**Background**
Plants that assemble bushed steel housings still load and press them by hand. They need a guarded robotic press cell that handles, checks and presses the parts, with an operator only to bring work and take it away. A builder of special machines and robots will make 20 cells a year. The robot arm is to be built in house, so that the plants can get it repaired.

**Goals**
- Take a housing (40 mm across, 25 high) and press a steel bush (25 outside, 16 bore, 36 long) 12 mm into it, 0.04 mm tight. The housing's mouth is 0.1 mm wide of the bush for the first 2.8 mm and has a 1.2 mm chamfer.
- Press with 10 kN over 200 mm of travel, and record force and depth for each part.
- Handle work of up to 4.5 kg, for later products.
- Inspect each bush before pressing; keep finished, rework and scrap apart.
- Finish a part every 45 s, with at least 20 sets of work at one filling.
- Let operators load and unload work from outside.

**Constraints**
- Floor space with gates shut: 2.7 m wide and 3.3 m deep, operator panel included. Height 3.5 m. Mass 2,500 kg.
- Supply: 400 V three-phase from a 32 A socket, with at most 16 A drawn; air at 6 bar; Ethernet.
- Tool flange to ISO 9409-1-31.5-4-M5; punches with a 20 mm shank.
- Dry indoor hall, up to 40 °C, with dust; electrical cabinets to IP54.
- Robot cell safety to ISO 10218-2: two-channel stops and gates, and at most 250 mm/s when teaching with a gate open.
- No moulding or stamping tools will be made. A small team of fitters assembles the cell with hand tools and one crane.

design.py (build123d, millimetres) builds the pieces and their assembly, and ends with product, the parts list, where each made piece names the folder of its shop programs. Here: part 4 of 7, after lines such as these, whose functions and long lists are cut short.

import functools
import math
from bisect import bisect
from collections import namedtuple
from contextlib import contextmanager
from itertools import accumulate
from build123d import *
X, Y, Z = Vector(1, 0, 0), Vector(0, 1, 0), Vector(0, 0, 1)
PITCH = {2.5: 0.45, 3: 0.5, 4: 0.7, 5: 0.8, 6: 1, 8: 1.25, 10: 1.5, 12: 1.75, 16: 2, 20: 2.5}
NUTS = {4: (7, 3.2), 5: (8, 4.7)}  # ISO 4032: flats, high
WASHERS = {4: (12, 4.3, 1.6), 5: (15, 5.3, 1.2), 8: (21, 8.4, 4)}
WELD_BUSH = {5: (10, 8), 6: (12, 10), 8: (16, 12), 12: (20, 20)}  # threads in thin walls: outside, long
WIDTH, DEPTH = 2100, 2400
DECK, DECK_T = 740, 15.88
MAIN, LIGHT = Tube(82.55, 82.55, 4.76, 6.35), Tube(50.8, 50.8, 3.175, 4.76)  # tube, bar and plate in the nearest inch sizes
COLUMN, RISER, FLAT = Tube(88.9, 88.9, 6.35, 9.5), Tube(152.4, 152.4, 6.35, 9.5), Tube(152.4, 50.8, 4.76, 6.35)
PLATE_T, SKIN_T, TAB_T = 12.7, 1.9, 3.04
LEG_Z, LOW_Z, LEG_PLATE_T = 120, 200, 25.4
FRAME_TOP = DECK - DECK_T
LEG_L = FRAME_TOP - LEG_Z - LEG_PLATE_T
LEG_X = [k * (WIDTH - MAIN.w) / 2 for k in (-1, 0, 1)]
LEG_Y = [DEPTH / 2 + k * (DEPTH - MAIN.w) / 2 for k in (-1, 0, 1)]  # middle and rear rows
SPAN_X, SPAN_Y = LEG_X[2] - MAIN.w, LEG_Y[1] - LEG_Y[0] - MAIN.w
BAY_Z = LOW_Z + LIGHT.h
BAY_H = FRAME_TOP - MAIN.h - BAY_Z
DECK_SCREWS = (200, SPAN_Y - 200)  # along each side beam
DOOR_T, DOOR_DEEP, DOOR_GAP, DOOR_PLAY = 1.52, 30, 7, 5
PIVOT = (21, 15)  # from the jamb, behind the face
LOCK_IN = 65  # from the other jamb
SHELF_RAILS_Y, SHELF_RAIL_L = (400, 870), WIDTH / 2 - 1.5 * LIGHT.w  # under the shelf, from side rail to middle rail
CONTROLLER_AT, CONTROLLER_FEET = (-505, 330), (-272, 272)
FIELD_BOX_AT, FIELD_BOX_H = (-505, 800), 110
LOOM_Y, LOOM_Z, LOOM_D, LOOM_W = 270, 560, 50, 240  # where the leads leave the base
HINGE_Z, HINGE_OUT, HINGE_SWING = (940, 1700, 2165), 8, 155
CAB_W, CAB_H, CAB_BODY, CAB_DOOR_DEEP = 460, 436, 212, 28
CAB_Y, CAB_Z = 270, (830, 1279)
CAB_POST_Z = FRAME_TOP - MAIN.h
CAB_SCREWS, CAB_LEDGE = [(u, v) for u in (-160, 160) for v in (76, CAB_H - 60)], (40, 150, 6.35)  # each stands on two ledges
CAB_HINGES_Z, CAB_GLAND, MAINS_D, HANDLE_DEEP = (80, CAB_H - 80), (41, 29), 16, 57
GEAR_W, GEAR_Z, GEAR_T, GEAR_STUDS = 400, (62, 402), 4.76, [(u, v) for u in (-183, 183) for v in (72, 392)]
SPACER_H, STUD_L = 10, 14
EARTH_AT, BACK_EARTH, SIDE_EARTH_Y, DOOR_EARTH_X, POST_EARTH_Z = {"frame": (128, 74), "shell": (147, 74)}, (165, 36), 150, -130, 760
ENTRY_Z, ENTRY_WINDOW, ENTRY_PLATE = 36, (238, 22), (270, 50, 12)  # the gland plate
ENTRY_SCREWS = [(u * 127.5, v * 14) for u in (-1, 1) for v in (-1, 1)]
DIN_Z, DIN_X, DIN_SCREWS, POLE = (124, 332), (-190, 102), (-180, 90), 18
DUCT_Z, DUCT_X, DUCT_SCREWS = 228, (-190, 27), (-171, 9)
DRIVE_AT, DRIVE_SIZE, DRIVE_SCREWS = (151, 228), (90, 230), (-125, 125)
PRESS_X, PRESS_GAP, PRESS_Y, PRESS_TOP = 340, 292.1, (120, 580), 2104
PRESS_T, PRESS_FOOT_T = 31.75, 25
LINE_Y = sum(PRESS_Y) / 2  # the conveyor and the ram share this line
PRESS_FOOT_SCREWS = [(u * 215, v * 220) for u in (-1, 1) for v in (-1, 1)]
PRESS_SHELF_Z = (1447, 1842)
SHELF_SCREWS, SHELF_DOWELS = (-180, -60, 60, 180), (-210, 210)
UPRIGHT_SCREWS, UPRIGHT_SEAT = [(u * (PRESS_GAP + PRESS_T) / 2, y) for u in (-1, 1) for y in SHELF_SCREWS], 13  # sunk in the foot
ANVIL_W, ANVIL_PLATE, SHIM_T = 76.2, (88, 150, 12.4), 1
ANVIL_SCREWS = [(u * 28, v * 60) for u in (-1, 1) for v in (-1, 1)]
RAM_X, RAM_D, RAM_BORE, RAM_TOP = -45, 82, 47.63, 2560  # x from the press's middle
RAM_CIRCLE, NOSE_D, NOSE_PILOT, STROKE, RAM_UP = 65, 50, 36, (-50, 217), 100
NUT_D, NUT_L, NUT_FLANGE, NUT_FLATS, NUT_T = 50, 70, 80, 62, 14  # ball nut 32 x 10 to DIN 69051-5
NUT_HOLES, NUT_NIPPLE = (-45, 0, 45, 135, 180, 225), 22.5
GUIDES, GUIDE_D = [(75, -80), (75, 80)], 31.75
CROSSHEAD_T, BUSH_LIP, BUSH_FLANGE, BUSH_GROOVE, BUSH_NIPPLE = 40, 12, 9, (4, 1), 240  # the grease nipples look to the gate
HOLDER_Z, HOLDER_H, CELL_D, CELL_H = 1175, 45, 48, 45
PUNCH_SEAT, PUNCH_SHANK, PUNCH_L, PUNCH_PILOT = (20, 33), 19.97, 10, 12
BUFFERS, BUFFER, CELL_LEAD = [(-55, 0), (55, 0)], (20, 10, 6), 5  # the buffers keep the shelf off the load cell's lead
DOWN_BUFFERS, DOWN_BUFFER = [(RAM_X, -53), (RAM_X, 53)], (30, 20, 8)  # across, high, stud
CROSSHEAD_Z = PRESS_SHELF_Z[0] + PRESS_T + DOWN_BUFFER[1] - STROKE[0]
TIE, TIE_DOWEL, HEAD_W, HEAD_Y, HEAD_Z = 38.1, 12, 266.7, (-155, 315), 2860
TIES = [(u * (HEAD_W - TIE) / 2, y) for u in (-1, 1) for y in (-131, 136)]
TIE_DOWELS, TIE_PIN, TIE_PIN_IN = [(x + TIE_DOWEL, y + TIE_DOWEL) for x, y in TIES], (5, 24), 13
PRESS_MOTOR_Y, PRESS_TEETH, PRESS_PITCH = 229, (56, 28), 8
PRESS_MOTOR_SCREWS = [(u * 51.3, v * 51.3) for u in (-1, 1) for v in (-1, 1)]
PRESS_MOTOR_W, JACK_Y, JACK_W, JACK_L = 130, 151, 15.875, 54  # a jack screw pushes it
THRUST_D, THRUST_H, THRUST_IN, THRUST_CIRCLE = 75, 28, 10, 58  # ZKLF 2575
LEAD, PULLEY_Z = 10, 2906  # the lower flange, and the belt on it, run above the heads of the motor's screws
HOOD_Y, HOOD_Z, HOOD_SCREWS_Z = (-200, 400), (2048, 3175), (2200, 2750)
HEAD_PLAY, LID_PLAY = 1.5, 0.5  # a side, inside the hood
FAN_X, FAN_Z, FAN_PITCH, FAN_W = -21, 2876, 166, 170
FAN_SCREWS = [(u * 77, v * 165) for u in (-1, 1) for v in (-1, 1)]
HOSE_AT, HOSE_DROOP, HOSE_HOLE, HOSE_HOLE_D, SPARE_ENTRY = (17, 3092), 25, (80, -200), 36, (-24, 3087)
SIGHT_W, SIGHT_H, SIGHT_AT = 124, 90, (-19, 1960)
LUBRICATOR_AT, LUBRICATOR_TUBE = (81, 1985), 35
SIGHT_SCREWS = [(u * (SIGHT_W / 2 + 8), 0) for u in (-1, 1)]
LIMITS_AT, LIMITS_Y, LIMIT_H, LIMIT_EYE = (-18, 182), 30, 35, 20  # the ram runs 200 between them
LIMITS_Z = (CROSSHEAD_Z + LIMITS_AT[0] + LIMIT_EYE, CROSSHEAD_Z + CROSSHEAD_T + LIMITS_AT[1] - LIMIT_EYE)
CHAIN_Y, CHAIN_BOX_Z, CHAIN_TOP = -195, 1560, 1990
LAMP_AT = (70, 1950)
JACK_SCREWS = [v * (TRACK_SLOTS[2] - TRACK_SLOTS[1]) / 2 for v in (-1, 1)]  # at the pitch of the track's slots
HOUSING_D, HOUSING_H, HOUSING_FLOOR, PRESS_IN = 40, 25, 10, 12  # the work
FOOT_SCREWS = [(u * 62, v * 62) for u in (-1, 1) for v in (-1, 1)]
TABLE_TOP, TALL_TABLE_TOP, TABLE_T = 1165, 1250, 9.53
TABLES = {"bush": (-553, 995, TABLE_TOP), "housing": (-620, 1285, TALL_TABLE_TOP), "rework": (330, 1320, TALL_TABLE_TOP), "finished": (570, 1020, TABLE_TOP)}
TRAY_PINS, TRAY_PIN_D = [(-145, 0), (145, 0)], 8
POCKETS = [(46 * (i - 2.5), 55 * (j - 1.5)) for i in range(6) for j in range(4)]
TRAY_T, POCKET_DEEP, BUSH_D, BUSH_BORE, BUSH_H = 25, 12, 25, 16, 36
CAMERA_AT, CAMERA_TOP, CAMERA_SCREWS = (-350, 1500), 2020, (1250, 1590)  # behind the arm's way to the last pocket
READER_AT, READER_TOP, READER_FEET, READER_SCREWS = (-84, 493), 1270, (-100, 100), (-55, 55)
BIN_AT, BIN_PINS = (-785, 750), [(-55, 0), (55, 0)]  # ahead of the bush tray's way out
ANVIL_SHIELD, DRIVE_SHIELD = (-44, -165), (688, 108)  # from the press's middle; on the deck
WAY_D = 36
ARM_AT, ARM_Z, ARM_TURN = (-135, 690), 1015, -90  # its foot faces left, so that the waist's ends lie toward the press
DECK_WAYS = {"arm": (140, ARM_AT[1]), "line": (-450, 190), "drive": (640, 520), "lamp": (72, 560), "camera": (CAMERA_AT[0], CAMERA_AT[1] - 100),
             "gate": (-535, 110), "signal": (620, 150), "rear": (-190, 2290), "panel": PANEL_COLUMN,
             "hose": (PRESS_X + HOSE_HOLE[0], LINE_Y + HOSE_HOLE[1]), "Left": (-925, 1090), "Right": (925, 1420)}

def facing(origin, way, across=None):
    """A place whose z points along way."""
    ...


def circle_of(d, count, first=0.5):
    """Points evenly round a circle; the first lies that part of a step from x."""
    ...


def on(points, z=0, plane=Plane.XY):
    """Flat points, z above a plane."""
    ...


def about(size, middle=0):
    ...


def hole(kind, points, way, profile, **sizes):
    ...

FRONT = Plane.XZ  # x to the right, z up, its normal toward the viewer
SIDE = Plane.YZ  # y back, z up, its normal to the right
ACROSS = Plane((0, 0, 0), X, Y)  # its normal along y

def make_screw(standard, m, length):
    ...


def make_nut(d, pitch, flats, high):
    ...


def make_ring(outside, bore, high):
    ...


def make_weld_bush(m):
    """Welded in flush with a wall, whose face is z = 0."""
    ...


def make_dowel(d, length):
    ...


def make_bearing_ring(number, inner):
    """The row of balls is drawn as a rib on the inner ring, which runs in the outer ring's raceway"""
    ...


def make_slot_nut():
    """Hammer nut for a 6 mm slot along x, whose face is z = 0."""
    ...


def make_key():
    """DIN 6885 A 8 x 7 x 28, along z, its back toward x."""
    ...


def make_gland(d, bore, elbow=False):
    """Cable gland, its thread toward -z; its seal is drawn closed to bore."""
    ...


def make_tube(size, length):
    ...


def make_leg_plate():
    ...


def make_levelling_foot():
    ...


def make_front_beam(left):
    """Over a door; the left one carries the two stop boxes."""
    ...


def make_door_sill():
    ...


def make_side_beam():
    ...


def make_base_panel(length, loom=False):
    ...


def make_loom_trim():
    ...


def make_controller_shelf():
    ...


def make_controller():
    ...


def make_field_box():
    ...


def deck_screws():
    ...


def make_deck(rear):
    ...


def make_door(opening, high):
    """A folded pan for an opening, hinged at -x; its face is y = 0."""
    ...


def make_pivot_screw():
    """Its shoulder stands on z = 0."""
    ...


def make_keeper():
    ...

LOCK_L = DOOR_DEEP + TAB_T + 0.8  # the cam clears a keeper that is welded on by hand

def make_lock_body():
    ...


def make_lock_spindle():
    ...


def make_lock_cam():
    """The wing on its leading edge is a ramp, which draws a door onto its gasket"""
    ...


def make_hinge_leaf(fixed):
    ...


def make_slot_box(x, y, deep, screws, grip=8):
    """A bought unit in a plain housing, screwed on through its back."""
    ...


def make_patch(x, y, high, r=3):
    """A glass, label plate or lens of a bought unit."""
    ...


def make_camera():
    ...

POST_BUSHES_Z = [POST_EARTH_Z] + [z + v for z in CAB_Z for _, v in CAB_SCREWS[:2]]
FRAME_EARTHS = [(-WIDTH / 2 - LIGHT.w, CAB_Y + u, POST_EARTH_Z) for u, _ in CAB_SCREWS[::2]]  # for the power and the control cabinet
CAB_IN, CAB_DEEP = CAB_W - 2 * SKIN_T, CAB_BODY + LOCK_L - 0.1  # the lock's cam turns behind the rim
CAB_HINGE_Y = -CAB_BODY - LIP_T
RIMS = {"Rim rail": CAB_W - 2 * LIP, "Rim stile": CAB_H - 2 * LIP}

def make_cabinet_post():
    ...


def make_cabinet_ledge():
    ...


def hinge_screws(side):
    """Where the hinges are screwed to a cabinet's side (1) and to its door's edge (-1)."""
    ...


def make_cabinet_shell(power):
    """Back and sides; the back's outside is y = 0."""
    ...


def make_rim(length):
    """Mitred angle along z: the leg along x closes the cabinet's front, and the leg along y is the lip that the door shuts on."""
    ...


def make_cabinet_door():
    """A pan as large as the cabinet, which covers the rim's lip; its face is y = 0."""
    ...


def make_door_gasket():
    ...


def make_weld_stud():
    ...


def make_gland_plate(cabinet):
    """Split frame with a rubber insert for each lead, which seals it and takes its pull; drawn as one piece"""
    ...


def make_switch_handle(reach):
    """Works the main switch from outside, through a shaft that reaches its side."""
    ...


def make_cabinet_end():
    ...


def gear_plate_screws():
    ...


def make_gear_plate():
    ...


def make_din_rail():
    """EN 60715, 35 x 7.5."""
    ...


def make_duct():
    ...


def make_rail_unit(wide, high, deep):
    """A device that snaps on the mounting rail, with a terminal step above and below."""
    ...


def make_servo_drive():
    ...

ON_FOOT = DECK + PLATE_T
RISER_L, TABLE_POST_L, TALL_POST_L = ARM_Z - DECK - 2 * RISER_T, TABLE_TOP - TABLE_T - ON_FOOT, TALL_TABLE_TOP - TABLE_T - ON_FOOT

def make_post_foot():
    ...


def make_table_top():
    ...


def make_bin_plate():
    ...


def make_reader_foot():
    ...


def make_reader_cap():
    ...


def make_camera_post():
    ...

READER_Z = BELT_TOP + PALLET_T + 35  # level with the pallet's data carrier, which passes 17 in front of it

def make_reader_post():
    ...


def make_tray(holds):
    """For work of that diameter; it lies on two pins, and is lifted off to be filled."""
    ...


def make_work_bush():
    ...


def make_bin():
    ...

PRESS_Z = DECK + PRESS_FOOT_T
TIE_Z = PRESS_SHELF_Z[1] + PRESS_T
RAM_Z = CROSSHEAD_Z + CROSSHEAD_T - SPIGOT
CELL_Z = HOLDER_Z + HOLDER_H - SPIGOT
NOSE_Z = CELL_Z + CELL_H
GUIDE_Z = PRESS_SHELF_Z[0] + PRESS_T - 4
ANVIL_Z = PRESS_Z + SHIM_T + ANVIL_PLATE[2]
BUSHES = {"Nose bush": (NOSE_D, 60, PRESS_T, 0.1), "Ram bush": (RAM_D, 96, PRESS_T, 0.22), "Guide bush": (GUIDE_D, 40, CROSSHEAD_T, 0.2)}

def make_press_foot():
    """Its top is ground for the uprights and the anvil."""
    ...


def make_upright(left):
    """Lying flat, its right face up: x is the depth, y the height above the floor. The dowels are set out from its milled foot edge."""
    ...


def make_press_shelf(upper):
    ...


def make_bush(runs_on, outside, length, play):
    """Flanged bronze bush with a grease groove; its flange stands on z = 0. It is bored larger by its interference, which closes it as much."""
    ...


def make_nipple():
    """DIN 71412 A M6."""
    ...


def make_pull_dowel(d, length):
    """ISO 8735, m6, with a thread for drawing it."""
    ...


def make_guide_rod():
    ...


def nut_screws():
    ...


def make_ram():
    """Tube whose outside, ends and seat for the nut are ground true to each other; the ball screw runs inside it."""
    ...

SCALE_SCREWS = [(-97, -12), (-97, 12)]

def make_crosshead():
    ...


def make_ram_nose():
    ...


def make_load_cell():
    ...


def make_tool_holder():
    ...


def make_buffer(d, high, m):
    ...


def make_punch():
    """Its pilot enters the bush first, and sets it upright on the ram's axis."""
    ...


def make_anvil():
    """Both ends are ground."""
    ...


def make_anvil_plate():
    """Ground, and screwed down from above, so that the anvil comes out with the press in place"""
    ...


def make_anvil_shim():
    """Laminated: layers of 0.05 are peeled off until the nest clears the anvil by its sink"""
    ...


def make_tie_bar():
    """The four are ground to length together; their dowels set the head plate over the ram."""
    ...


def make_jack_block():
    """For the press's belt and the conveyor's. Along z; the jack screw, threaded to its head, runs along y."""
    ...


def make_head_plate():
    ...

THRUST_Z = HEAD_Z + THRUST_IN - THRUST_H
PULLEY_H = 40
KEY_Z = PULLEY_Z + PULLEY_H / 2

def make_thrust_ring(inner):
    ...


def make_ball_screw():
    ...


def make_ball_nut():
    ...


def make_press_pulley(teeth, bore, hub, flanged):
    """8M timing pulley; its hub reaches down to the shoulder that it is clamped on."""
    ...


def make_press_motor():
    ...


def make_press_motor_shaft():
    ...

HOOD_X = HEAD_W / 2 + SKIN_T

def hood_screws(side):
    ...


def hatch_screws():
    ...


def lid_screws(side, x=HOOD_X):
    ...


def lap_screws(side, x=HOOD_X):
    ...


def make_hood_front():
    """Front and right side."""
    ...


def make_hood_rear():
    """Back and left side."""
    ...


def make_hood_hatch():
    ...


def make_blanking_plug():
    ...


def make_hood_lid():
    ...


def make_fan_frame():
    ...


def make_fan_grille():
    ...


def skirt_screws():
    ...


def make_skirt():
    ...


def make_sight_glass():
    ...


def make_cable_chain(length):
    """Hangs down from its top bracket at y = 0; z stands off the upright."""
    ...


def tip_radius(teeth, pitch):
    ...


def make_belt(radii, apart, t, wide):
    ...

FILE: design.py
# ================================================================ building the cell
PIECES, SHAPES, PLACES, BODIES = {}, {}, {}, {}
ORDER, JOINS, JOINTS, STOPS, COUPLES, BENDS, DRIVES, CABLES = [], [], [], [], [], [], [], []
BENCHES = [ORDER]

S235, S355, SHEET, C45 = "mild steel S235", "structural steel S355", "steel DC01", "steel C45"
ALU, ALU_SHEET, PROFILE, CAST = "aluminium 6061-T6", "aluminium 5052-H32", "aluminium 6063-T6", "aluminium A356"

CREAM, WHITE, YELLOW, GREY, DARK = "#d9d6c2 paint", "#efeee9 paint", "#f4be1c paint", "#8d8788 paint", "#4b4245 paint"
BRIGHT, ZINC, BLACKENED, BLACK = "aluminium", "zinc steel", "blackened steel", "#1f1b1e plastic"


def made(name, shape, material, finish, folder=None):
    SHAPES[name] = shape
    PIECES[name] = {"folder": folder or name.lower().replace(" ", "_"), "material": material, "finish": finish}


def bought(name, shape, sold_as, finish=None, grams=None, material=None, **words):
    SHAPES[name] = shape
    threads = [{"male": f.get("male", False), "d": f["d"], "pitch": f.get("pitch") or PITCH[f["d"]], "from": list(f["at"]),
                "to": list(f["at"] + f["way"] * f["depth"])}
               for f in shape.features if f["kind"] in ("tap", "thread") and finish]
    PIECES[name] = {"bought": sold_as, **{k: v for k, v in dict(finish=finish, grams=grams, material=material, threads=threads).items() if v}, **words}


def steel_grams(shape):
    return round(shape.volume * 0.00785, 1)


def copies(name):
    return [place * SHAPES[name] for place in PLACES[name]]


def join(how, one, *others):
    JOINS.extend([one, other, how] for other in others)


class Site:
    """A frame of reference on one body; what is put there is noted for the order of assembly."""

    def __init__(self, frame=Location(), body="frame"):
        self.frame, self.body = frame, body

    def at(self, place=Location(), body=None):
        return Site(self.frame * (place.location if isinstance(place, Plane) else place), body or self.body)

    def point(self, p=(0, 0, 0)):
        return [round(v, 4) for v in (self.frame * Pos(Vector(p))).position]

    def way(self, v):
        return [round(c, 7) for c in (self.frame * Pos(v.normalized())).position - self.frame.position]

    def copy(self, name, place=Location()):
        PLACES.setdefault(name, []).append(self.at(place).frame)
        BODIES.setdefault(self.body, []).append(label := f"{name}-{len(PLACES[name])}")
        return label

    def step(self, labels, way=Z, travel=60, **words):
        """way: where it comes from, or a list of straight moves from its place outward."""
        route = {"path": [[c * move.length for c in self.way(move)]
                          for move in way]} if isinstance(way, list) else {"from": self.way(way), "travel": travel}
        BENCHES[-1].append({"put": list(labels), **route, **words})
        return labels

    def put(self, name, place=Location(), way=Z, travel=60):
        return self.step([self.copy(name, place)], way, travel)[0]

    def put_all(self, name, places, way=Z, travel=60):
        return self.step([self.copy(name, place) for place in places], way, travel)

    def screws(self, m, length, points, way=-Z, standard="ISO4762", sunk=0):
        """Screws whose heads bear at points, driven along way."""
        name = f"{dict(ISO4762='Screw', ISO7380='Button screw', ISO10642='Countersunk screw', ISO4026='Set screw')[standard]} M{m}x{length}"
        bought(name, make_screw(standard, m, length), f"{standard} M{m}x{length}")
        return self.put_all(name, [facing(p, -way) for p in points], -way, length + 5 + sunk)

    def nuts(self, m, points, way, travel=15):
        """Nuts that bear at points, and come from way."""
        bought(name := f"Nut M{m}", make_nut(m, PITCH[m], *NUTS[m]), f"ISO4032 M{m}")
        return self.put_all(name, [facing(p, way) for p in points], way, travel)

    def washers(self, m, points, way=Z, travel=15):
        bought(name := f"Washer M{m}", ring := make_ring(*WASHERS[m]), f"large washer {WASHERS[m][1]}x{WASHERS[m][0]}", ZINC, steel_grams(ring), "steel")
        return self.put_all(name, [facing(p, way) for p in points], way, travel)

    def weld_bushes(self, m, points, way, into):
        bought(name := f"Weld bush M{m}", bush := make_weld_bush(m), f"weld-in threaded bush M{m}", "steel", steel_grams(bush), S235)
        join("weld", into, *self.put_all(name, [facing(p, way) for p in points], way, WELD_BUSH[m][1] + 5))

    def weld_studs(self, points, way, into):
        """Their threads and collars are masked from the powder."""
        bought("Weld stud", stud := make_weld_stud(), "copper-flashed weld stud M5x14 with a collar of 10", "copper", steel_grams(stud), S235)
        join("weld", into, *self.put_all("Weld stud", [facing(p, way) for p in points], way, 40))

    def earth_stud(self, point, way, into):
        """A wire's ring lug lies between its collar and its nut; the lug isn't drawn"""
        self.weld_studs([point], way, into)
        self.nuts(5, [Vector(point) + way * SPACER_H], way, 40)

    def grommet(self, hole, bore, long, place, into, way=Z):
        """A rubber bush, pushed into a hole that a cable passes. Its lips aren't drawn"""
        bought(name := f"Grommet {hole:g}x{long:.0f}", make_ring(hole + 0.2, bore, long), f"cable grommet {hole:g}", "black rubber",
               round((hole ** 2 - bore ** 2) * long / 1100, 1), "rubber")
        join("press", into, label := self.put(name, place, way, long + 10))
        return label

    def slot_nuts(self, points, along=X):
        """Hammer nuts in slots whose face is z = 0 here: each goes in through the slot and takes a quarter turn."""
        for p in points:
            self.step([self.copy("Slot nut", facing(p, Z, along))], Z, 15, turn={"at": self.point(p), "axis": self.way(Z), "angle": 90})

    def fit(self, name, points, grip, length, along=X, sunk=0):
        """A piece screwed to a slot; the shortest screws have button heads."""
        self.slot_nuts(on(points), along)
        label = self.put(name)
        self.screws(5, length, on(points, grip), standard="ISO4762" if length > 10 else "ISO7380", sunk=sunk)
        return label

    def dowels(self, d, length, points, way, into):
        bought(name := f"Dowel {d}x{length}", make_dowel(d, length), f"ISO2338 {d}x{length}")
        join("press", into, *self.put_all(name, [facing(p, way) for p in points], way, length + 5))

    def bearing(self, number, z, inner_body, way=Z):
        """Both rings of a ball bearing that stands on z; the outer one stays on this body."""
        for ring in ("inner", "outer"):
            shape = make_bearing_ring(number, ring == "inner")
            sold_as = (f"BEARING {number}",) if number <= 6805 else (f"thin-section ball bearing {number}", "steel", round(0.7 * steel_grams(shape)), "steel")
            bought(f"Bearing {number} {ring}", shape, *sold_as)
        return self.step([self.at(body=inner_body).copy(f"Bearing {number} inner", Pos(0, 0, z)), self.copy(f"Bearing {number} outer", Pos(0, 0, z))],
                         way, 130)

    def joint(self, name, moves, axis, at=(0, 0, 0), kind="hinge", **words):
        JOINTS.append({"name": name, "type": kind, "on": self.body, "moves": moves, "at": self.point(at), "axis": self.way(axis), **words})

    @contextmanager
    def aside(self, name, way=Z, travel=300):
        """What is put meanwhile is built on a bench, and then goes in as one."""
        BENCHES.append([])
        yield
        ORDER.append({"group": name, "steps": BENCHES.pop()})
        self.step(["@" + name], way, travel)


WORLD = Site()


def stop(joint, at, *between):
    STOPS.append({"joint": joint, "at": at, "between": list(between)})


def drive(joint, by, rated, peak, speed, brake=True):
    DRIVES.append({"joint": joint, "by": by, "rated": rated, "peak": peak, "speed": speed, "brake": brake})


def unit(site, sold_as, parts, way=Z, travel=80):
    """The parts of one bought unit, each (name, shape, finish, grams, place), put in one step."""
    for name, shape, finish, grams, _ in parts:
        bought(name, shape, sold_as, finish, grams)
    return site.step([site.copy(name, place) for name, _, _, _, place in parts], way, travel)


def common_pieces():
    bought("Slot nut", make_slot_nut(), "hammer nut M5 for slot 6", ZINC, 2, "steel")
    bought("Ring nut", make_nut(22, 1.5, 27, 5), "lock nut M22x1.5", ZINC, 8, "steel")
    bought("Pivot screw", make_pivot_screw(), "shoulder screw 8x7 M6", BLACKENED, 9, "steel")
    bought("Door washer", make_ring(16, 8.2, DOOR_PLAY), "nylon spacer 8.2x16x5", "white plastic", 1, "PA6")
    bought("Spacer", make_ring(14, 6.6, SPACER_H), "spacer sleeve 6.6x14x10", BRIGHT, 3, "aluminium")
    bought("Lock body", make_lock_body(), "quarter-turn lock M22", "chrome", 45, "zinc")
    bought("Lock spindle", make_lock_spindle(), "quarter-turn lock M22", BLACKENED, 25, "zinc")
    bought("Key", make_key(), "parallel key DIN 6885 A 8x7x28", "steel", 11, "steel")
    for leaf in ("Post leaf", "Gate leaf"):
        bought(leaf, make_hinge_leaf(leaf == "Post leaf"), "profile hinge 48x60", "#4a4244 plastic", 22, "PA6")
    made("Lock cam", make_lock_cam(), S235, ZINC)
    made("Keeper", make_keeper(), S235, CREAM)
    made("Post foot", make_post_foot(), S235, CREAM)


def keeper_place(opening, high, hand):
    return Pos(hand * opening / 2, DOOR_DEEP, high / 2) * facing((0, 0, 0), Y, X * -hand)


def fit_lock(site, name, at, hand):
    """A quarter-turn lock in the door that is the body name; its cam points away from the hinge."""
    leaf, bolt = site.at(body=name), site.at(facing(at, -Y, X * hand), name + " lock")
    barrel, spindle = bolt.step([bolt.at(body=name).copy("Lock body"), bolt.copy("Lock spindle")])
    bolt.at(body=name).put("Ring nut", Pos(0, 0, -DOOR_T - 5), -Z, 45)
    bolt.put("Lock cam", Pos(0, 0, -LOCK_L - TAB_T), -Z, 15)
    bolt.washers(5, [(0, 0, -LOCK_L - TAB_T)], -Z)
    bolt.screws(5, 10, [(0, 0, -LOCK_L - TAB_T - WASHERS[5][2])], Z, "ISO7380")
    leaf.joint(name + " lock", name + " lock", Y, at, range=[0, 90], holds_by=[spindle, barrel])


def hang_door(site, name, opening, high, hand, keeper, jamb, swing):
    """A door in an opening whose middle is x = 0 and whose sill is z = 0; hand 1 hinges it at -x."""
    pivot = (hand * (PIVOT[0] - opening / 2), PIVOT[1])
    site.joint(name, name, Z * -hand, (*pivot, high / 2), range=[0, swing], after={name + " lock": 90})
    site.put("Door washer", Pos(*pivot, 0), travel=20)
    with site.aside(name, [X * (-hand * (DOOR_GAP - 0.5)), Y * -80]):
        door = site.at(body=name).put("Base door", Pos(0, 0, high / 2) * Rot(0, 90 - 90 * hand, 0))
        fit_lock(site, name, (hand * (opening / 2 - LOCK_IN), 0, high / 2), hand)
    site.put("Pivot screw", Pos(*pivot, 0), Z, 20)
    site.put("Pivot screw", facing((*pivot, high), -Z), -Z, 20)
    stop(name, 0, door, keeper)
    stop(name, swing, door, jamb)


def build_base():
    for name, shape in {"Leg": make_tube(MAIN, LEG_L), "Leg plate": make_leg_plate(), "Left front beam": make_front_beam(True),
                        "Right front beam": make_front_beam(False),
                        "Cross beam": make_tube(MAIN, SPAN_X), "Side beam": make_side_beam(), "Door sill": make_door_sill(),
                        "Low cross rail": make_tube(LIGHT, SPAN_X),
                        "Low side rail": make_tube(LIGHT, SPAN_Y), "Cabinet post": make_cabinet_post(), "Controller shelf": make_controller_shelf(),
                        "Shelf rail": make_tube(LIGHT, SHELF_RAIL_L), "Cabinet ledge": make_cabinet_ledge(),
                        "Side panel": make_base_panel(SPAN_Y), "Loom panel": make_base_panel(SPAN_Y, True), "Rear panel": make_base_panel(SPAN_X),
                        "Front deck": make_deck(False), "Rear deck": make_deck(True)}.items():
        made(name, shape, S235, "#e6e5dc paint" if "deck" in name else CREAM)
    made("Base door", make_door(SPAN_X, BAY_H), SHEET, CREAM)
    bought("Levelling foot", make_levelling_foot(), "levelling foot M20x130, pad 84", "#6e655c paint", 850, "steel")
    bought("Loom trim", make_loom_trim(), "edge protection strip", "black rubber", 3, "rubber")
    bought("Nut M20", make_nut(20, 2.5, 30, 18), "ISO4032 M20")
    bought("Controller", make_controller(),
           "six-axis arm controller 400 V 2 kVA with fieldbus, two-channel inputs for stop, guard, enabling and mode, safety-rated zones and speed limits",
           GREY, 31000)
    bought("Field box", make_field_box(), "terminal box with Ethernet switch, field inputs and outputs 24 V, 400 V feed-through", GREY, 3800)
    w, top, low, inset = WORLD, FRAME_TOP - MAIN.h / 2, LOW_Z + LIGHT.h / 2, (MAIN.w - LIGHT.w) / 2
    grid = [(i, k) for k in range(3) for i in range(3)]
    legs = dict(zip(grid, w.put_all("Leg", [Pos(LEG_X[i], LEG_Y[k], LEG_Z + LEG_PLATE_T) for i, k in grid])))
    for (i, k), plate in zip(grid, w.put_all("Leg plate", [Pos(LEG_X[i], LEG_Y[k], LEG_Z) for i, k in grid], -Z)):
        join("weld", plate, legs[i, k])
    across = lambda i, y, z: facing((LEG_X[i] + MAIN.w / 2, y, z), X, Y)
    along = lambda x, k, z: facing((x, LEG_Y[k] + MAIN.w / 2, z), Y, -X)
    low_x, low_y, top_x, top_y = {}, {}, {}, {}
    for i, k in grid:
        if i < 2:
            low_x[i, k] = w.put("Low cross rail" if k else "Door sill", across(i, LEG_Y[k] + (k - 1) * inset, low), -Z, 150)
            top_x[i, k] = w.put("Cross beam" if k else ("Left front beam", "Right front beam")[i], across(i, LEG_Y[k], top), Z, 100)
            for rail in (low_x[i, k], top_x[i, k]):
                join("weld", rail, legs[i, k], legs[i + 1, k])
        if k < 2:
            low_y[i, k] = w.put("Low side rail", along(LEG_X[i] + (i - 1) * inset, k, low), -Z, 150)
            top_y[i, k] = w.put("Side beam", along(LEG_X[i], k, top), Z, 100)
            for rail in (low_y[i, k], top_y[i, k]):
                join("weld", rail, legs[i, k], legs[i, k + 1])
            w.weld_bushes(8, [(LEG_X[i], LEG_Y[k] + MAIN.w / 2 + y, FRAME_TOP) for y in DECK_SCREWS], Z, top_y[i, k])
    for i, side in enumerate((-1, 1)):
        pivot = (side * (SPAN_X + MAIN.w / 2 - PIVOT[0]), PIVOT[1])
        w.weld_bushes(6, [(x, PIVOT[1], BAY_Z) for x in (pivot[0], side * (MAIN.w / 2 + PIVOT[0]))], Z, low_x[i, 0])  # left and right alike
        w.weld_bushes(6, [(*pivot, BAY_Z + BAY_H)], -Z, top_x[i, 0])
    for i, y in ((0, ARM_AT[1]), (1, LINE_Y)):  # braces under the arm and the press
        join("weld", w.put("Cross beam", across(i, y, top), Z, 100), top_y[i, 0], top_y[i + 1, 0])
    bearers = w.put_all("Shelf rail", [facing((LIGHT.w - WIDTH / 2, y, low), X, Y) for y in SHELF_RAILS_Y], -Z, 150)
    for rail in bearers:
        join("weld", rail, low_y[0, 0], low_y[1, 0])
    join("weld", w.put("Controller shelf", Pos(0, 0, BAY_Z), Z, 30), low_x[0, 0], low_x[0, 1], *bearers)
    bays = [Site(Pos(side * (SPAN_X + MAIN.w) / 2, 0, BAY_Z)) for side in (-1, 1)]
    keepers = [bay.put("Keeper", keeper_place(SPAN_X, BAY_H, hand), -Y) for bay, hand in zip(bays, (1, -1))]
    join("weld", legs[1, 0], *keepers)
    for i in (0, 2):
        for k in (0, 1):
            place = facing(((i - 1) * (WIDTH / 2 - 9) - SKIN_T / 2, LEG_Y[k] + MAIN.w / 2, BAY_Z), X, Y)
            join("weld", panel := w.put("Side panel" if i or k else "Loom panel", place, X * (i - 1)), legs[i, k], legs[i, k + 1])
            if not i and not k:
                join("press", panel, w.put("Loom trim", place * Pos(LOOM_Y - MAIN.w, LOOM_Z - BAY_Z), -X))
    for i in (0, 1):
        join("weld", w.put("Rear panel", facing((LEG_X[i] + MAIN.w / 2, DEPTH - 8, BAY_Z), -Y, X), Y), legs[i, 2], legs[i + 1, 2])
    for u, _ in CAB_SCREWS[::2]:
        join("weld", top_y[0, 0], post := w.put("Cabinet post", Pos(-(WIDTH + LIGHT.w) / 2, CAB_Y + u, CAB_POST_Z), -X))
        w.weld_bushes(6, [(-WIDTH / 2 - LIGHT.w, CAB_Y + u, z) for z in POST_BUSHES_Z], -X, post)
        join("weld", post, *w.put_all("Cabinet ledge", [Pos(-WIDTH / 2 - LIGHT.w, CAB_Y + u, z - CAB_LEDGE[2]) for z in CAB_Z], -X))
    w.screws(6, 25, FRAME_EARTHS, X)
    w.put_all("Nut M20", [Pos(LEG_X[i], LEG_Y[k], LEG_Z - 18) for i, k in grid], -Z)
    w.put_all("Levelling foot", [Pos(LEG_X[i], LEG_Y[k], 0) for i, k in grid], -Z, 180)
    for name, (x, y) in (("Controller", CONTROLLER_AT), ("Field box", FIELD_BOX_AT)):
        w.put(name, Pos(x, y, BAY_Z + TAB_T), Z, 500)
        w.screws(5, 12, [(x + u, y, BAY_Z + TAB_T + 4) for u in CONTROLLER_FEET])
        w.nuts(5, [(x + u, y, BAY_Z) for u in CONTROLLER_FEET], -Z)
    for bay, name, hand, keeper in zip(bays, ("left door", "right door"), (1, -1), keepers):
        hang_door(bay, name, SPAN_X, BAY_H, hand, keeper, legs[1 - hand, 0], 114)
    decks = w.put("Front deck", Pos(0, 0, FRAME_TOP), Z, 1100), w.put("Rear deck", Pos(0, 0, FRAME_TOP))
    w.screws(8, 25, on(deck_screws(), DECK), standard="ISO10642")
    for x, y in DECK_WAYS.values():
        w.grommet(WAY_D, WAY_D - 6, DECK_T, Pos(x, y, FRAME_TOP), decks[y > DEPTH / 2])


def cabinet_sites(z):
    site = Site(Pos(-WIDTH / 2 - LIGHT.w, CAB_Y, z) * Rot(0, 0, -90))
    return site, site.at(FRONT.offset(SKIN_T + SPACER_H + GEAR_T))


def build_cabinets():
    """Two closed boxes, IP54: each is welded all round, stands on ledges and is screwed to the posts; its gear plate hangs on studs of its own."""
    made("Cabinet end", make_cabinet_end(), S235, CREAM)
    made("Cabinet door", make_cabinet_door(), SHEET, CREAM)
    for name, length in RIMS.items():
        made(name, make_rim(length), S235, CREAM)
    bought("Door gasket", make_door_gasket(), "self-adhesive foam gasket 15x5.5", "black rubber", 20, "EPDM foam")
    made("Gear plate", make_gear_plate(), "galvanised steel DX51D", ZINC)
    bought("Mounting rail", make_din_rail(), "mounting rail EN 60715 35x7.5", ZINC, 90, "steel")
    bought("Wire duct", make_duct(), "slotted wire duct 40x60", "grey plastic", 110, "PVC")
    bought("Servo drive", make_servo_drive(), "servo drive 400 V 3 kW, 9 A rated, 27 A peak, fieldbus, safe torque off", GREY, 4200)
    bought("Gland", make_gland(32, MAINS_D), "cable gland M32 for 13 to 21", "grey plastic", 35, "PA6")
    _, _, _, x, (wide, *_), *_ = RAIL_UNITS[0][0]
    bought("Main switch handle", make_switch_handle(CAB_W / 2 + x - wide / 2), "lockable side handle with shaft", "#c9322b plastic", 90)
    for z, name, devices in zip(CAB_Z, ("power", "control"), RAIL_UNITS):
        site, plate = cabinet_sites(z)
        with site.aside(name + " cabinet", -Y):
            made(f"{name.title()} shell", make_cabinet_shell(name == "power"), SHEET, CREAM)
            shell = site.put(f"{name.title()} shell")
            ends = site.put_all("Cabinet end", [Pos(0, 0, v) for v in (0, CAB_H - TAB_T)], -Y, 260)
            join("weld", shell, *ends)
            site.weld_bushes(5, hinge_screws(1), -X, shell)
            site.weld_studs(on(GEAR_STUDS, SKIN_T, FRONT), -Y, shell)
            rim = weld_rim(site, shell, ends)
            site.earth_stud(*on([BACK_EARTH], SKIN_T, FRONT), -Y, shell)
            site.earth_stud((-CAB_IN / 2, -SIDE_EARTH_Y, CAB_H / 2), X, shell)
            entry = site.at(FRONT.offset(SKIN_T) * Pos(0, ENTRY_Z, 0))
            bought(glands := f"{name.title()} gland plate", make_gland_plate(name), "cable entry plate IP65 with strain relief and gasket", BLACK, 170, "PA6")
            entry.put(glands, way=[Z * 40, Y * 60, Z * 220])
            entry.screws(5, 10, on(ENTRY_SCREWS, -SKIN_T), Z, "ISO7380")
            if name == "power":
                wall = site.at(facing((-CAB_W / 2, -CAB_GLAND[0], CAB_GLAND[1]), -X))
                wall.put("Gland")
                site.put("Gland nut", facing((SKIN_T + 7 - CAB_W / 2, -CAB_GLAND[0], CAB_GLAND[1]), -X), [X * 60, Z * 60, Y * -220])
        site.screws(6, 25, on(CAB_SCREWS, SKIN_T, FRONT), Y)
        plate.put("Gear plate", Pos(0, 0, -GEAR_T), travel=260)
        plate.nuts(5, on(GEAR_STUDS), Z)
        plate.screws(5, 10, on(EARTH_AT.values()), standard="ISO7380")
        plate.put("Wire duct", Pos(0, DUCT_Z, 0), travel=260)
        rails = plate.put_all("Mounting rail", [Pos(0, v, 0) for v in DIN_Z], travel=260)
        plate.screws(4, 8, [(u, v, 1.5 if v == DUCT_Z else 1) for u, v in gear_plate_screws()])
        if name == "power":
            wall = site.at(facing((-CAB_W / 2, -HANDLE_DEEP, DIN_Z[0]), -X))
            wall.put("Main switch handle", travel=70)
            wall.put("Ring nut", Pos(0, 0, -SKIN_T - 5), -Z)
        for device, sold_as, row, x, size, colour, grams in devices:
            bought(device, make_rail_unit(*size), sold_as, colour + " plastic", grams)
            join("snap", plate.put(device, Pos(x, DIN_Z[row], 0), travel=260), rails[row])
        if name == "power":
            plate.put("Servo drive", Pos(*DRIVE_AT, 0), travel=260)
            plate.screws(4, 8, [(DRIVE_AT[0], DRIVE_AT[1] + v, 3) for v in DRIVE_SCREWS])
        hang_cabinet_door(site, name + " door", rim)


def weld_rim(site, shell, ends):
    """Four angles, mitred and welded all round a cabinet's front; returns the one at the lock."""
    middle, rims = Vector(0, -CAB_BODY, CAB_H / 2), []
    for out, name, other, wall in ((-Z, *RIMS, ends[0]), (-X, *reversed(RIMS), shell), (Z, *RIMS, ends[1]), (X, *reversed(RIMS), shell)):
        along = out.cross(-Y)
        rims.append(site.put(name, facing(middle + out * RIMS[other] / 2 - along * RIMS[name] / 2, along, out), -Y))
        join("weld", rims[-1], wall)
    for one, following in zip(rims, rims[1:] + rims[:1]):
        join("weld", one, following)
    return rims[-1]


def hang_cabinet_door(site, name, rim):
    """Hinged outside, at -x; the lock draws its gasket onto the rim."""
    leaf = site.at(body=name)
    face = leaf.at(Pos(0, -CAB_DEEP, CAB_H / 2))
    site.joint(name, name, -Z, (-CAB_W / 2 - HINGE_OUT, CAB_HINGE_Y, CAB_H / 2), range=[0, HINGE_SWING], after={name + " lock": 90})
    with site.aside(name, [X * -12, Y * -80]):
        door = face.put("Cabinet door")
        leaf.weld_bushes(5, hinge_screws(-1), -X, door)
        face.earth_stud((DOOR_EARTH_X, DOOR_T, 0), Y, door)
        join("glue", door, gasket := face.put("Door gasket", ACROSS.offset(DOOR_T), Y))
        fit_lock(site, name, (CAB_W / 2 - LOCK_IN, -CAB_DEEP, CAB_H / 2), 1)
    for z in CAB_HINGES_Z:
        put_hinge(site.at(Pos(-CAB_W / 2 - HINGE_OUT, CAB_HINGE_Y, z) * Rot(0, 0, -90)), name)
    stop(name, 0, gasket, rim)


# Name, what it is, rail, place, wide x high x deep, colour, grams
RAIL_UNITS = ([("Main switch", "main switch 3-pole 400 V 32 A", 0, -162, (53.5, 84, 85), "#c9322b", 260),
               ("Breaker", "circuit breaker 3-pole C16 400 V", 0, -108, (53.5, 84, 72), "#e8e8e4", 350),
               ("Power terminals", "terminal row 4 mm2, bridged by phase", 0, -54, (53.5, 58, 64), "#a9a39a", 130),
               ("Contactor", "safety contactor 3-pole 400 V 18 A, coil 24 V", 1, -162, (45, 76, 92), "#55585c", 380),
               ("Contactor", "safety contactor 3-pole 400 V 18 A, coil 24 V", 1, -108, (45, 76, 92), "#55585c", 380),
               ("Conveyor inverter", "inverter 400 V 0.12 kW with fieldbus, safe torque off", 1, 64, (68, 110, 130), "#3b4046", 800),
               ("Branch breaker", "circuit breaker 3-pole C3 400 V", 1, -54, (53.5, 84, 72), "#e8e8e4", 350),
               ("Branch breaker", "circuit breaker 3-pole C3 400 V", 0, 0, (53.5, 84, 72), "#e8e8e4", 350),
               ("Earth terminals", "earth terminals 6 mm2, bonded to the rail", 0, 69, (26, 58, 46), "#9ab52c", 80)],
              [("Power supply", "power supply 400 V to 24 V 10 A 240 W", 0, 69, (62, 110, 120), "#9fa8b0", 900),
               ("Safety controller", "safety controller 24 V, PL e: 8 two-channel inputs, 8 two-channel outputs", 0, -42, (90, 100, 110), "#e5c21e", 480),
               ("Signal terminals", "terminal row 1.5 mm2 with fuses", 0, -140, (100, 58, 58), "#a9a39a", 180),
               ("Logic controller", "logic controller 24 V with 32 inputs and 24 outputs", 1, -108, (160, 100, 76), "#4f5a63", 650),
               ("Network switch", "Ethernet switch 24 V 8 ports", 1, 10, (30, 100, 80), "#24272b", 200),
               ("Earth terminals", "earth terminals 6 mm2, bonded to the rail", 0, 19, (26, 58, 46), "#9ab52c", 80)])


def pedestal(at, name, post, plate=None, height=0, foot="Post foot", bushes=()):
    """A post welded on its foot, and screwed to the deck."""
    site = Site(Pos(*at, 0))
    with site.aside(name):
        base = site.put(foot, Pos(0, 0, DECK))
        join("weld", stem := site.put(post, Pos(0, 0, ON_FOOT)), base)
        if plate:
            join("weld", stem, site.put(plate, Pos(0, 0, height)))
        if bushes:
            site.weld_bushes(12, bushes, -X, stem)
    site.screws(8, 25, on([(u, 0) for u in READER_FEET] if foot == "Reader foot" else FOOT_SCREWS, ON_FOOT))
    return site


def set_on_pins(site, name, pins, top, plate):
    """A tray or bin that lies loose on two pins of a stand's plate."""
    label = f"{plate}-{len(PLACES[plate])}"
    site.dowels(TRAY_PIN_D, 24, on(pins, top - TABLE_T), Z, label)
    join("rests", lying := site.put(name, Pos(0, 0, top)), label)
    return lying


def build_stations():
    made("Table post", make_tube(COLUMN, TABLE_POST_L), S235, DARK)
    made("Tall table post", make_tube(COLUMN, TALL_POST_L), S235, DARK)
    made("Table top", make_table_top(), S235, CREAM)
    made("Bin plate", make_bin_plate(), S235, DARK)
    made("Tray", make_tray(BUSH_D), "acetal (POM)", "#d8d4c8 plastic")
    made("Spare tray", make_tray(HOUSING_D), "acetal (POM)", "#77727a plastic")
    made("Camera post", make_camera_post(), S235, GREY)
    bought("Work bush", make_work_bush(), "steel bush 16x25x36", "steel", 82, "steel", prop=True)
    bought("Reject bin", make_bin(), "parts bin 140x150x125", "#d9d6c2 plastic", 240, "PP")
    face = pedestal(CAMERA_AT, "camera stand", "Camera post").at(FRONT.offset(COLUMN.h / 2))
    bought("Camera", make_camera(), "inspection camera with ring light 24 V 8 W", "#5a4e52 plastic", 1650)
    face.put("Camera", travel=80)
    face.screws(5, 16, [(0, z, 8) for z in CAMERA_SCREWS], sunk=47)
    for name, (x, y, top) in TABLES.items():
        site = pedestal((x, y), name + " table", "Table post" if top == TABLE_TOP else "Tall table post", "Table top", top - TABLE_T)
        tray = set_on_pins(site, "Tray" if name == "bush" else "Spare tray", TRAY_PINS, top, "Table top")
        if name in ("bush", "housing"):
            for work in site.put_all("Work " + name, [Pos(u, v, top + TRAY_T - POCKET_DEEP) for u, v in POCKETS]):
                join("rests", work, tray)
    set_on_pins(pedestal(BIN_AT, "bin stand", "Table post", "Bin plate", TABLE_TOP - TABLE_T), "Reject bin", BIN_PINS, TABLE_TOP, "Bin plate")


def build_reader():
    made("Reader post", make_reader_post(), S235, GREY)
    made("Reader foot", make_reader_foot(), S235, GREY)
    made("Reader cap", make_reader_cap(), S235, GREY)
    bought("Code reader", make_slot_box(about(140), about(74), 34, tuple((u, 0) for u in READER_SCREWS)), "RFID pallet code reader 24 V 4 W, range 60 mm",
           "#9a9190 plastic", 380)
    face = pedestal(READER_AT, "reader stand", "Reader post", "Reader cap", READER_TOP - TAB_T,
                    "Reader foot").at(FRONT.offset(FLAT.h / 2) * Pos(0, READER_Z, 0))
    face.put("Code reader")
    face.screws(5, 16, [(u, 0, 8) for u in READER_SCREWS], sunk=26)

def build_press():
    p, ram_body = Site(Pos(PRESS_X, LINE_Y, 0)), "ram"
    axis, ram, screw, rotor = (p.at(Pos(RAM_X, 0, 0), body) for body in ("frame", ram_body, "ball screw", "press rotor"))
    for name, shape, material, finish in [
            ("Press foot", make_press_foot(), S355, WHITE), ("Left upright", make_upright(True), S355, WHITE),
            ("Right upright", make_upright(False), S355, WHITE),
            ("Lower shelf", make_press_shelf(False), S355, WHITE), ("Upper shelf", make_press_shelf(True), S355, WHITE),
            ("Anvil", make_anvil(), C45, BLACKENED), ("Anvil plate", make_anvil_plate(), S355, BLACKENED),
            ("Jack block", make_jack_block(), S235, BLACKENED), ("Hood hatch", make_hood_hatch(), SHEET, WHITE),
            ("Guide rod", make_guide_rod(), "hardened shaft steel", "steel"), ("Ram", make_ram(), C45, BLACKENED),
            ("Crosshead", make_crosshead(), S355, BLACKENED),
            ("Ram nose", make_ram_nose(), "alloy steel 42CrMo4", BLACKENED), ("Tool holder", make_tool_holder(), C45, WHITE),
            ("Punch", make_punch(), "stainless steel 420", "steel"),
            ("Tie bar", make_tie_bar(), C45, BLACKENED), ("Head plate", make_head_plate(), S355, BLACKENED),
            ("Hood front", make_hood_front(), SHEET, WHITE),
            ("Hood rear", make_hood_rear(), SHEET, WHITE), ("Hood lid", make_hood_lid(), SHEET, WHITE), ("Skirt", make_skirt(), S235, "#6a6060 paint"),
            ("Sight glass", make_sight_glass(), "PC", "#241c1e plastic"),
            *((name, make_bush(*sizes), "phosphor bronze", "bronze") for name, sizes in BUSHES.items())]:
        made(name, shape, material, finish)
    for name, shape in (("Ball screw", make_ball_screw()), ("Ball nut", make_ball_nut())):
        bought(name, shape, "ball screw 32x10 with flanged nut DIN 69051", "steel", 3000 if name == "Ball screw" else 850, "steel")
    for ring in ("inner", "outer"):
        bought(f"Thrust bearing {ring}", make_thrust_ring(ring == "inner"), "axial angular contact bearing ZKLF 2575", "steel", 170
               if ring == "inner" else 550, "steel")
    for name, shape, grams in (("Press motor", make_press_motor(), 14300), ("Press motor shaft", make_press_motor_shaft(), 680)):
        bought(name, shape, "servo motor 400 V 3 kW 3000 rpm 9.5 N m with brake and encoder", BLACK if name == "Press motor" else "steel", grams)
    bought("Screw pulley", make_press_pulley(PRESS_TEETH[0], 25, PULLEY_Z - HEAD_Z - THRUST_IN, False), "timing pulley 56-8M-30 without flanges",
           BLACKENED, 3900, "steel")
    bought("Motor pulley", make_press_pulley(PRESS_TEETH[1], 24, 5, True), "timing pulley 28-8M-30", BLACKENED, 1000, "steel")
    bought("Press belt", make_belt(tuple(tip_radius(n, PRESS_PITCH) for n in PRESS_TEETH), PRESS_MOTOR_Y, 2.6, 30), "timing belt 800-8M-30",
           "black rubber", 135, "rubber")
    bought("Screw nut", make_nut(20, 1.5, 32, 12), "lock nut M20x1.5", BLACKENED, 55, "steel")
    bought("Shaft washer", make_ring(32, 8.4, 3), "shaft end washer 8.4x32", ZINC, 17, "steel")
    bought("Load cell", make_load_cell(), "load cell 50 kN", BLACKENED, 600, "steel")
    bought("Scale tape", make_patch(about(10), (CROSSHEAD_Z - 20, PRESS_SHELF_Z[1] - 15), 1.6, 1), "magnetic scale tape 10 wide", BLACK, 20)
    bought("Scale head", make_slot_box((2.1 - PRESS_GAP / 2, -90), about(38), 16, tuple(SCALE_SCREWS)), "linear scale read head 24 V",
           "#3c5fa8 plastic", 70)
    bought("Limit switch", make_slot_box(about(18), (-10, 30), LIMIT_H, ((0, 0),)), "inductive proximity sensor 24 V, range 8 mm", "#d98a1c plastic", 40)
    bought("Work lamp", make_slot_box(about(60), about(60), 66, ((0, 0),)), "work lamp 24 V 6 W", "#d5d2d0 plastic", 260)
    bought("Junction box", make_slot_box(about(66), about(84), 88, ((0, 0),)), "junction box for the press's sensors", "#cfcab4 plastic", 240)
    bought("Cable chain", make_cable_chain(CHAIN_TOP - 15 - CHAIN_BOX_Z - 43), "cable chain 28x34", BLACK, 450, "PA6")
    bought("Hose elbow", make_gland(32, 26, True), "conduit elbow M32", "#6f6a6c plastic", 70, "PA6")
    bought("Gland nut", make_nut(32, 1.5, 41, 7), "lock nut M32x1.5", "grey plastic", 7, "PA6")
    bought("Blanking plug", make_blanking_plug(), "blanking plug M22", "#6f6a6c plastic", 6, "PA6")
    bought("Buffer", make_buffer(*BUFFER), "rubber buffer 20x10 with M6 stud", "black rubber", 9, "rubber")
    bought("Down buffer", make_buffer(*DOWN_BUFFER), "rubber buffer 30x20 with M8 stud", "black rubber", 28, "rubber")
    bought("Dowel 10x50", make_pull_dowel(10, 50), "pull dowel ISO 8735 10x50", "steel", 28, "steel")
    bought("Grease nipple", make_nipple(), "grease nipple DIN 71412 A M6", ZINC, 3, "steel")
    bought("Anvil shim", make_anvil_shim(), "laminated peel shim 1 mm", "steel", 100, "steel")
    bought("Lubricator", make_slot_box(about(40), (-48, 16), 30, ((0, 0),)), "spring-fed single-point lubricator 30 ml", "#d5d2d0 plastic", 90)
    sides = [p.at(SIDE.offset(x)) for x in (-PRESS_GAP / 2 - PRESS_T, PRESS_GAP / 2)]

    def fasten(side, z, upright):
        places = [facing((side * (PRESS_GAP / 2 - 19), y, z + PRESS_T / 2), X * side) for y in SHELF_DOWELS]
        join("press", upright, *p.put_all("Dowel 10x50", places, X * side, 55))
        p.screws(12, 50, [(side * (PRESS_GAP / 2 + PRESS_T), y, z + PRESS_T / 2) for y in SHELF_SCREWS], X * -side)

    def press_in(site, name, plate, travel):
        site = site.at(Rot(0, 0, BUSH_NIPPLE))
        join("press", plate, site.put(name, travel=travel))
        site.put("Grease nipple", facing(((BUSHES[name][1] + BUSH_FLANGE) / 2, 0, BUSH_LIP / 2), X), X, 10)

    def shelf(name, z, bush):
        plate = p.put(name, Pos(0, 0, z), Z, 900)
        fasten(-1, z, left)
        press_in(axis.at(Pos(0, 0, z + PRESS_T)), bush, plate, 820)
        return plate

    # The frame is screwed together from machined plates. Shelves and ram are built onto the left upright; the right one closes it, and the foot comes last.
    with p.aside("press frame"):
        left = sides[0].put("Left upright")
        lower = shelf("Lower shelf", PRESS_SHELF_Z[0], "Nose bush")
        join("glue", sides[0].put("Scale tape", Pos(0, 0, PRESS_T), travel=20), left)
        sides[0].put_all("Limit switch", [Pos(LIMITS_Y, z, PRESS_T) * Rot(0, 0, angle) for z, angle in zip(LIMITS_Z, (180, 0))], X, 250)
        sides[0].screws(5, 16, [(LIMITS_Y, z, PRESS_T + 8) for z in LIMITS_Z], sunk=LIMIT_H - 8)
        with p.aside("ram", Z, 900):
            head = p.at(Pos(0, 0, CROSSHEAD_Z), ram_body)
            crosshead = head.put("Crosshead")
            for at in GUIDES:
                press_in(head.at(Pos(*at, CROSSHEAD_T)), "Guide bush", crosshead, 60)
            ram.put("Ram nose", Pos(0, 0, NOSE_Z), -Z)
            ram.screws(16, 60, [(0, 0, RAM_Z)])
            ram.put("Ram", Pos(0, 0, RAM_Z))
            ram.screws(6, 45, on(circle_of(RAM_CIRCLE, 6), CROSSHEAD_Z + 9), Z)
            down_buffers = head.put_all("Down buffer", [facing(at, -Z) for at in on(DOWN_BUFFERS)], -Z, 20)
            ram.put("Load cell", Pos(0, 0, CELL_Z), -Z)
            head.put("Scale head", Pos(0, 0, CROSSHEAD_T))
            head.screws(5, 16, on(SCALE_SCREWS, CROSSHEAD_T + 8))
        ram.put("Tool holder", Pos(0, 0, HOLDER_Z), -Z)
        buffers = ram.put_all("Buffer", [Pos(at) for at in on(BUFFERS, HOLDER_Z + HOLDER_H)], Z, 20)
        ram.screws(12, 30, [(0, 0, HOLDER_Z + PUNCH_SEAT[1])], Z)
        ram.put("Punch", Pos(0, 0, HOLDER_Z), -Z, 30)
        ram.screws(6, 16, [(0, -16 - PUNCH_SHANK / 2, HOLDER_Z + 10)], Y, "ISO4026")
        upper = shelf("Upper shelf", PRESS_SHELF_Z[1], "Ram bush")
        p.put_all("Guide rod", [Pos(*at, GUIDE_Z) for at in GUIDES], Z, 420)
        p.screws(12, 50, on(GUIDES, PRESS_SHELF_Z[0]), Z)
        right = sides[1].put("Right upright")
        for z in PRESS_SHELF_Z:
            fasten(1, z, right)
        p.put("Press foot", Pos(0, 0, DECK), -Z)
        p.screws(12, 40, on(UPRIGHT_SCREWS, DECK + UPRIGHT_SEAT), Z, sunk=UPRIGHT_SEAT)
    p.screws(12, 40, on(PRESS_FOOT_SCREWS, PRESS_Z))
    axis.put("Anvil shim", Pos(0, 0, PRESS_Z), -Y, 350)
    with axis.aside("anvil", -Y, 350):
        axis.put("Anvil plate", Pos(0, 0, PRESS_Z + SHIM_T))
        axis.put("Anvil", Pos(0, 0, ANVIL_Z))
        axis.screws(12, 35, [(0, 0, PRESS_Z + SHIM_T)], Z, "ISO10642")
    for side in (0, 1):
        axis.screws(8, 25, on(ANVIL_SCREWS[side::2], ANVIL_Z))
    p.dowels(*TIE_PIN, on(TIE_DOWELS, TIE_Z - TIE_PIN[1] / 2), Z, upper)
    ties = p.put_all("Tie bar", [Pos(*at, TIE_Z) for at in TIES], Z, 320)
    for side, out in enumerate((-Y, Y)):  # the upper limit switch stands between the front and the rear pair
        p.put_all("Screw M16x60", [facing(at, -Z) for at in on(TIES[side::2], PRESS_SHELF_Z[1])], [Z * -65, out * 400])
    for at, tie in zip(TIE_DOWELS, ties):
        p.dowels(*TIE_PIN, on([at], HEAD_Z - TIE_PIN[1] / 2), Z, tie)
    spindle, nut = p.step([screw.copy("Ball screw"), ram.copy("Ball nut", Pos(0, 0, RAM_TOP))], Z, 460)
    ram.screws(8, 25, on(nut_screws(), RAM_TOP + NUT_T))
    ram.at(Rot(0, 0, NUT_NIPPLE)).put("Grease nipple", facing((NUT_FLANGE / 2, 0, RAM_TOP + NUT_T / 2), X), X, 10)
    motor, shaft = axis.at(Pos(0, PRESS_MOTOR_Y, 0)), rotor.at(Pos(0, PRESS_MOTOR_Y, 0))
    with p.aside("press head", Z, 400):
        p.put("Head plate", Pos(0, 0, HEAD_Z))
        servo = p.step([motor.copy("Press motor", Pos(0, 0, HEAD_Z)), shaft.copy("Press motor shaft", Pos(0, 0, HEAD_Z))], -Z, 100)
        motor.washers(8, on(PRESS_MOTOR_SCREWS, HEAD_Z + PRESS_T))
        motor.screws(8, 45, on(PRESS_MOTOR_SCREWS, HEAD_Z + PRESS_T + WASHERS[8][2]))
        jack = axis.at(Pos(0, JACK_Y, HEAD_Z - JACK_W / 2))
        jack.put("Jack block", facing((-JACK_L / 2, 0, 0), X, -Z), -Z)
        jack.screws(5, 25, [(u, 0, -JACK_W / 2) for u in JACK_SCREWS], Z)
        jack.screws(8, 25, [(0, PRESS_MOTOR_Y - PRESS_MOTOR_W / 2 - JACK_Y - 25, 0)], Y)
        p.step([screw.copy("Thrust bearing inner", Pos(0, 0, THRUST_Z)), axis.copy("Thrust bearing outer", Pos(0, 0, THRUST_Z))], -Z)
        axis.screws(6, 45, on(circle_of(THRUST_CIRCLE, 4), THRUST_Z), Z)
    p.screws(16, 60, on(TIES, HEAD_Z + PRESS_T))
    for site, d, carrier in ((screw, 25, spindle), (shaft, 24, servo[1])):
        join("press", site.put("Key", Pos(d / 2, 0, KEY_Z), X, 20), carrier)
    # The slack belt is looped round the motor's pulley; the screw's, which has no flanges, slides down into it; then the jack screw tensions it.
    small = shaft.put("Motor pulley", Pos(0, 0, PULLEY_Z), Z, 100)
    BENCHES[-1].append({"put": [belt := axis.copy("Press belt", Pos(0, 0, PULLEY_Z + 5) * Rot(0, 0, 90))], "in_place": "wound"})
    large = screw.put("Screw pulley", Pos(0, 0, PULLEY_Z), Z, 100)
    screw.put("Screw nut", Pos(0, 0, PULLEY_Z + PULLEY_H))
    shaft.put("Shaft washer", Pos(0, 0, PULLEY_Z + PULLEY_H))
    shaft.screws(8, 16, [(0, 0, PULLEY_Z + PULLEY_H + 3)])
    skirt = p.at(FRONT.offset(TIE / 2 - TIES[0][1]))
    glass = skirt.at(Pos(*SIGHT_AT, TAB_T))
    with skirt.aside("skirt"):
        skirt.put("Skirt")
        glass.put("Sight glass")
        glass.screws(4, 10, on(SIGHT_SCREWS, 3), standard="ISO7380")
        glass.nuts(4, on(SIGHT_SCREWS, -TAB_T), -Z)
        skirt.put("Lubricator", Pos(*LUBRICATOR_AT, TAB_T))
        skirt.screws(5, 25, on([LUBRICATOR_AT], TAB_T + 8), sunk=22)
        skirt.nuts(5, on([LUBRICATOR_AT]), -Z)
    skirt.screws(5, 10, on(skirt_screws(), TAB_T), standard="ISO7380")
    # Each half of the hood comes in level, clear of the head, and is screwed flat onto its two tie bars.
    with p.aside("hood front", [X * 8, Y * -700]):
        p.weld_bushes(5, lap_screws(-1, HEAD_W / 2), -X, p.put("Hood front"))
        face = p.at(FRONT.offset(-HOOD_Y[0]))
        fans = face.at(Pos(FAN_X, FAN_Z, 0))
        unit(fans, "twin filter fan 24 V 12 W", [("Fan frame", make_fan_frame(), "#7d7270 plastic", 700, Location()),
                                                 *(("Fan grille", make_fan_grille(), "#3a2e2f plastic", 40, Pos(0, v * FAN_PITCH, 0))
                                                   for v in (-0.5, 0.5))])
        fans.screws(4, 16, on(FAN_SCREWS, 8))
        fans.nuts(4, on(FAN_SCREWS, -SKIN_T), -Z)
        face.put("Hose elbow", Pos(*HOSE_AT, 0) * Rot(0, 0, -HOSE_DROOP))
        face.put("Gland nut", Pos(*HOSE_AT, -SKIN_T - 7), [Z * -60, Y * 120])
        face.put("Blanking plug", Pos(*SPARE_ENTRY, 0))
        face.put("Ring nut", Pos(*SPARE_ENTRY, -SKIN_T - 5), [Z * -60, Y * 120])
    p.screws(5, 10, hood_screws(1), -X, "ISO7380")
    with p.aside("hood rear", [X * -8, Y * 700]):
        p.weld_bushes(5, lap_screws(1, HEAD_W / 2), X, p.put("Hood rear"))
    p.screws(5, 10, hood_screws(-1), X, "ISO7380")
    with p.aside("lid"):
        lid = p.put("Hood lid")
        for side in (-1, 1):
            p.weld_bushes(5, lid_screws(side, HEAD_W / 2 - LID_PLAY), X * side, lid)
    for side in (-1, 1):
        p.screws(5, 10, lap_screws(side) + lid_screws(side), X * -side, "ISO7380")
    hatch = p.at(SIDE.offset(HOOD_X))
    hatch.put("Hood hatch")
    hatch.screws(5, 10, on(hatch_screws(), SKIN_T), standard="ISO7380")
    for site, name in ((sides[0].at(facing((*LAMP_AT, 0), -Z, X)), "Work lamp"), (sides[1].at(Pos(CHAIN_Y, CHAIN_BOX_Z, PRESS_T)), "Junction box"),
                       (sides[1].at(Pos(CHAIN_Y, CHAIN_TOP - 15, PRESS_T)), "Cable chain")):
        site.put(name, travel=20)
        site.screws(5, 16, [(0, 0, 8)], sunk=80)
    axis.joint("ram", ram_body, Z, (0, 0, CROSSHEAD_Z), "slide", range=list(STROKE))
    axis.joint("ball screw", "ball screw", Z, (0, 0, HEAD_Z))
    motor.joint("press rotor", "press rotor", Z, (0, 0, HEAD_Z))
    stop("ram", STROKE[0], down_buffers[0], lower)
    stop("ram", STROKE[1], buffers[0], lower)
    COUPLES.append({"follows": "ball screw", "drive": "ram", "ratio": -360 / LEAD, "between": [spindle, nut], "unit": True})
    COUPLES.append({"follows": "press rotor", "drive": "ball screw", "between": [small, large], "belt": belt})
    drive("ram", servo, 10500, 31000, 250)  # 9.5 N m, belt 2:1, lead 10, 88 % efficient


def shield_sites():
    return Site(Pos(PRESS_X + ANVIL_SHIELD[0], LINE_Y + ANVIL_SHIELD[1], PRESS_Z)), Site(Pos(*DRIVE_SHIELD, DECK))
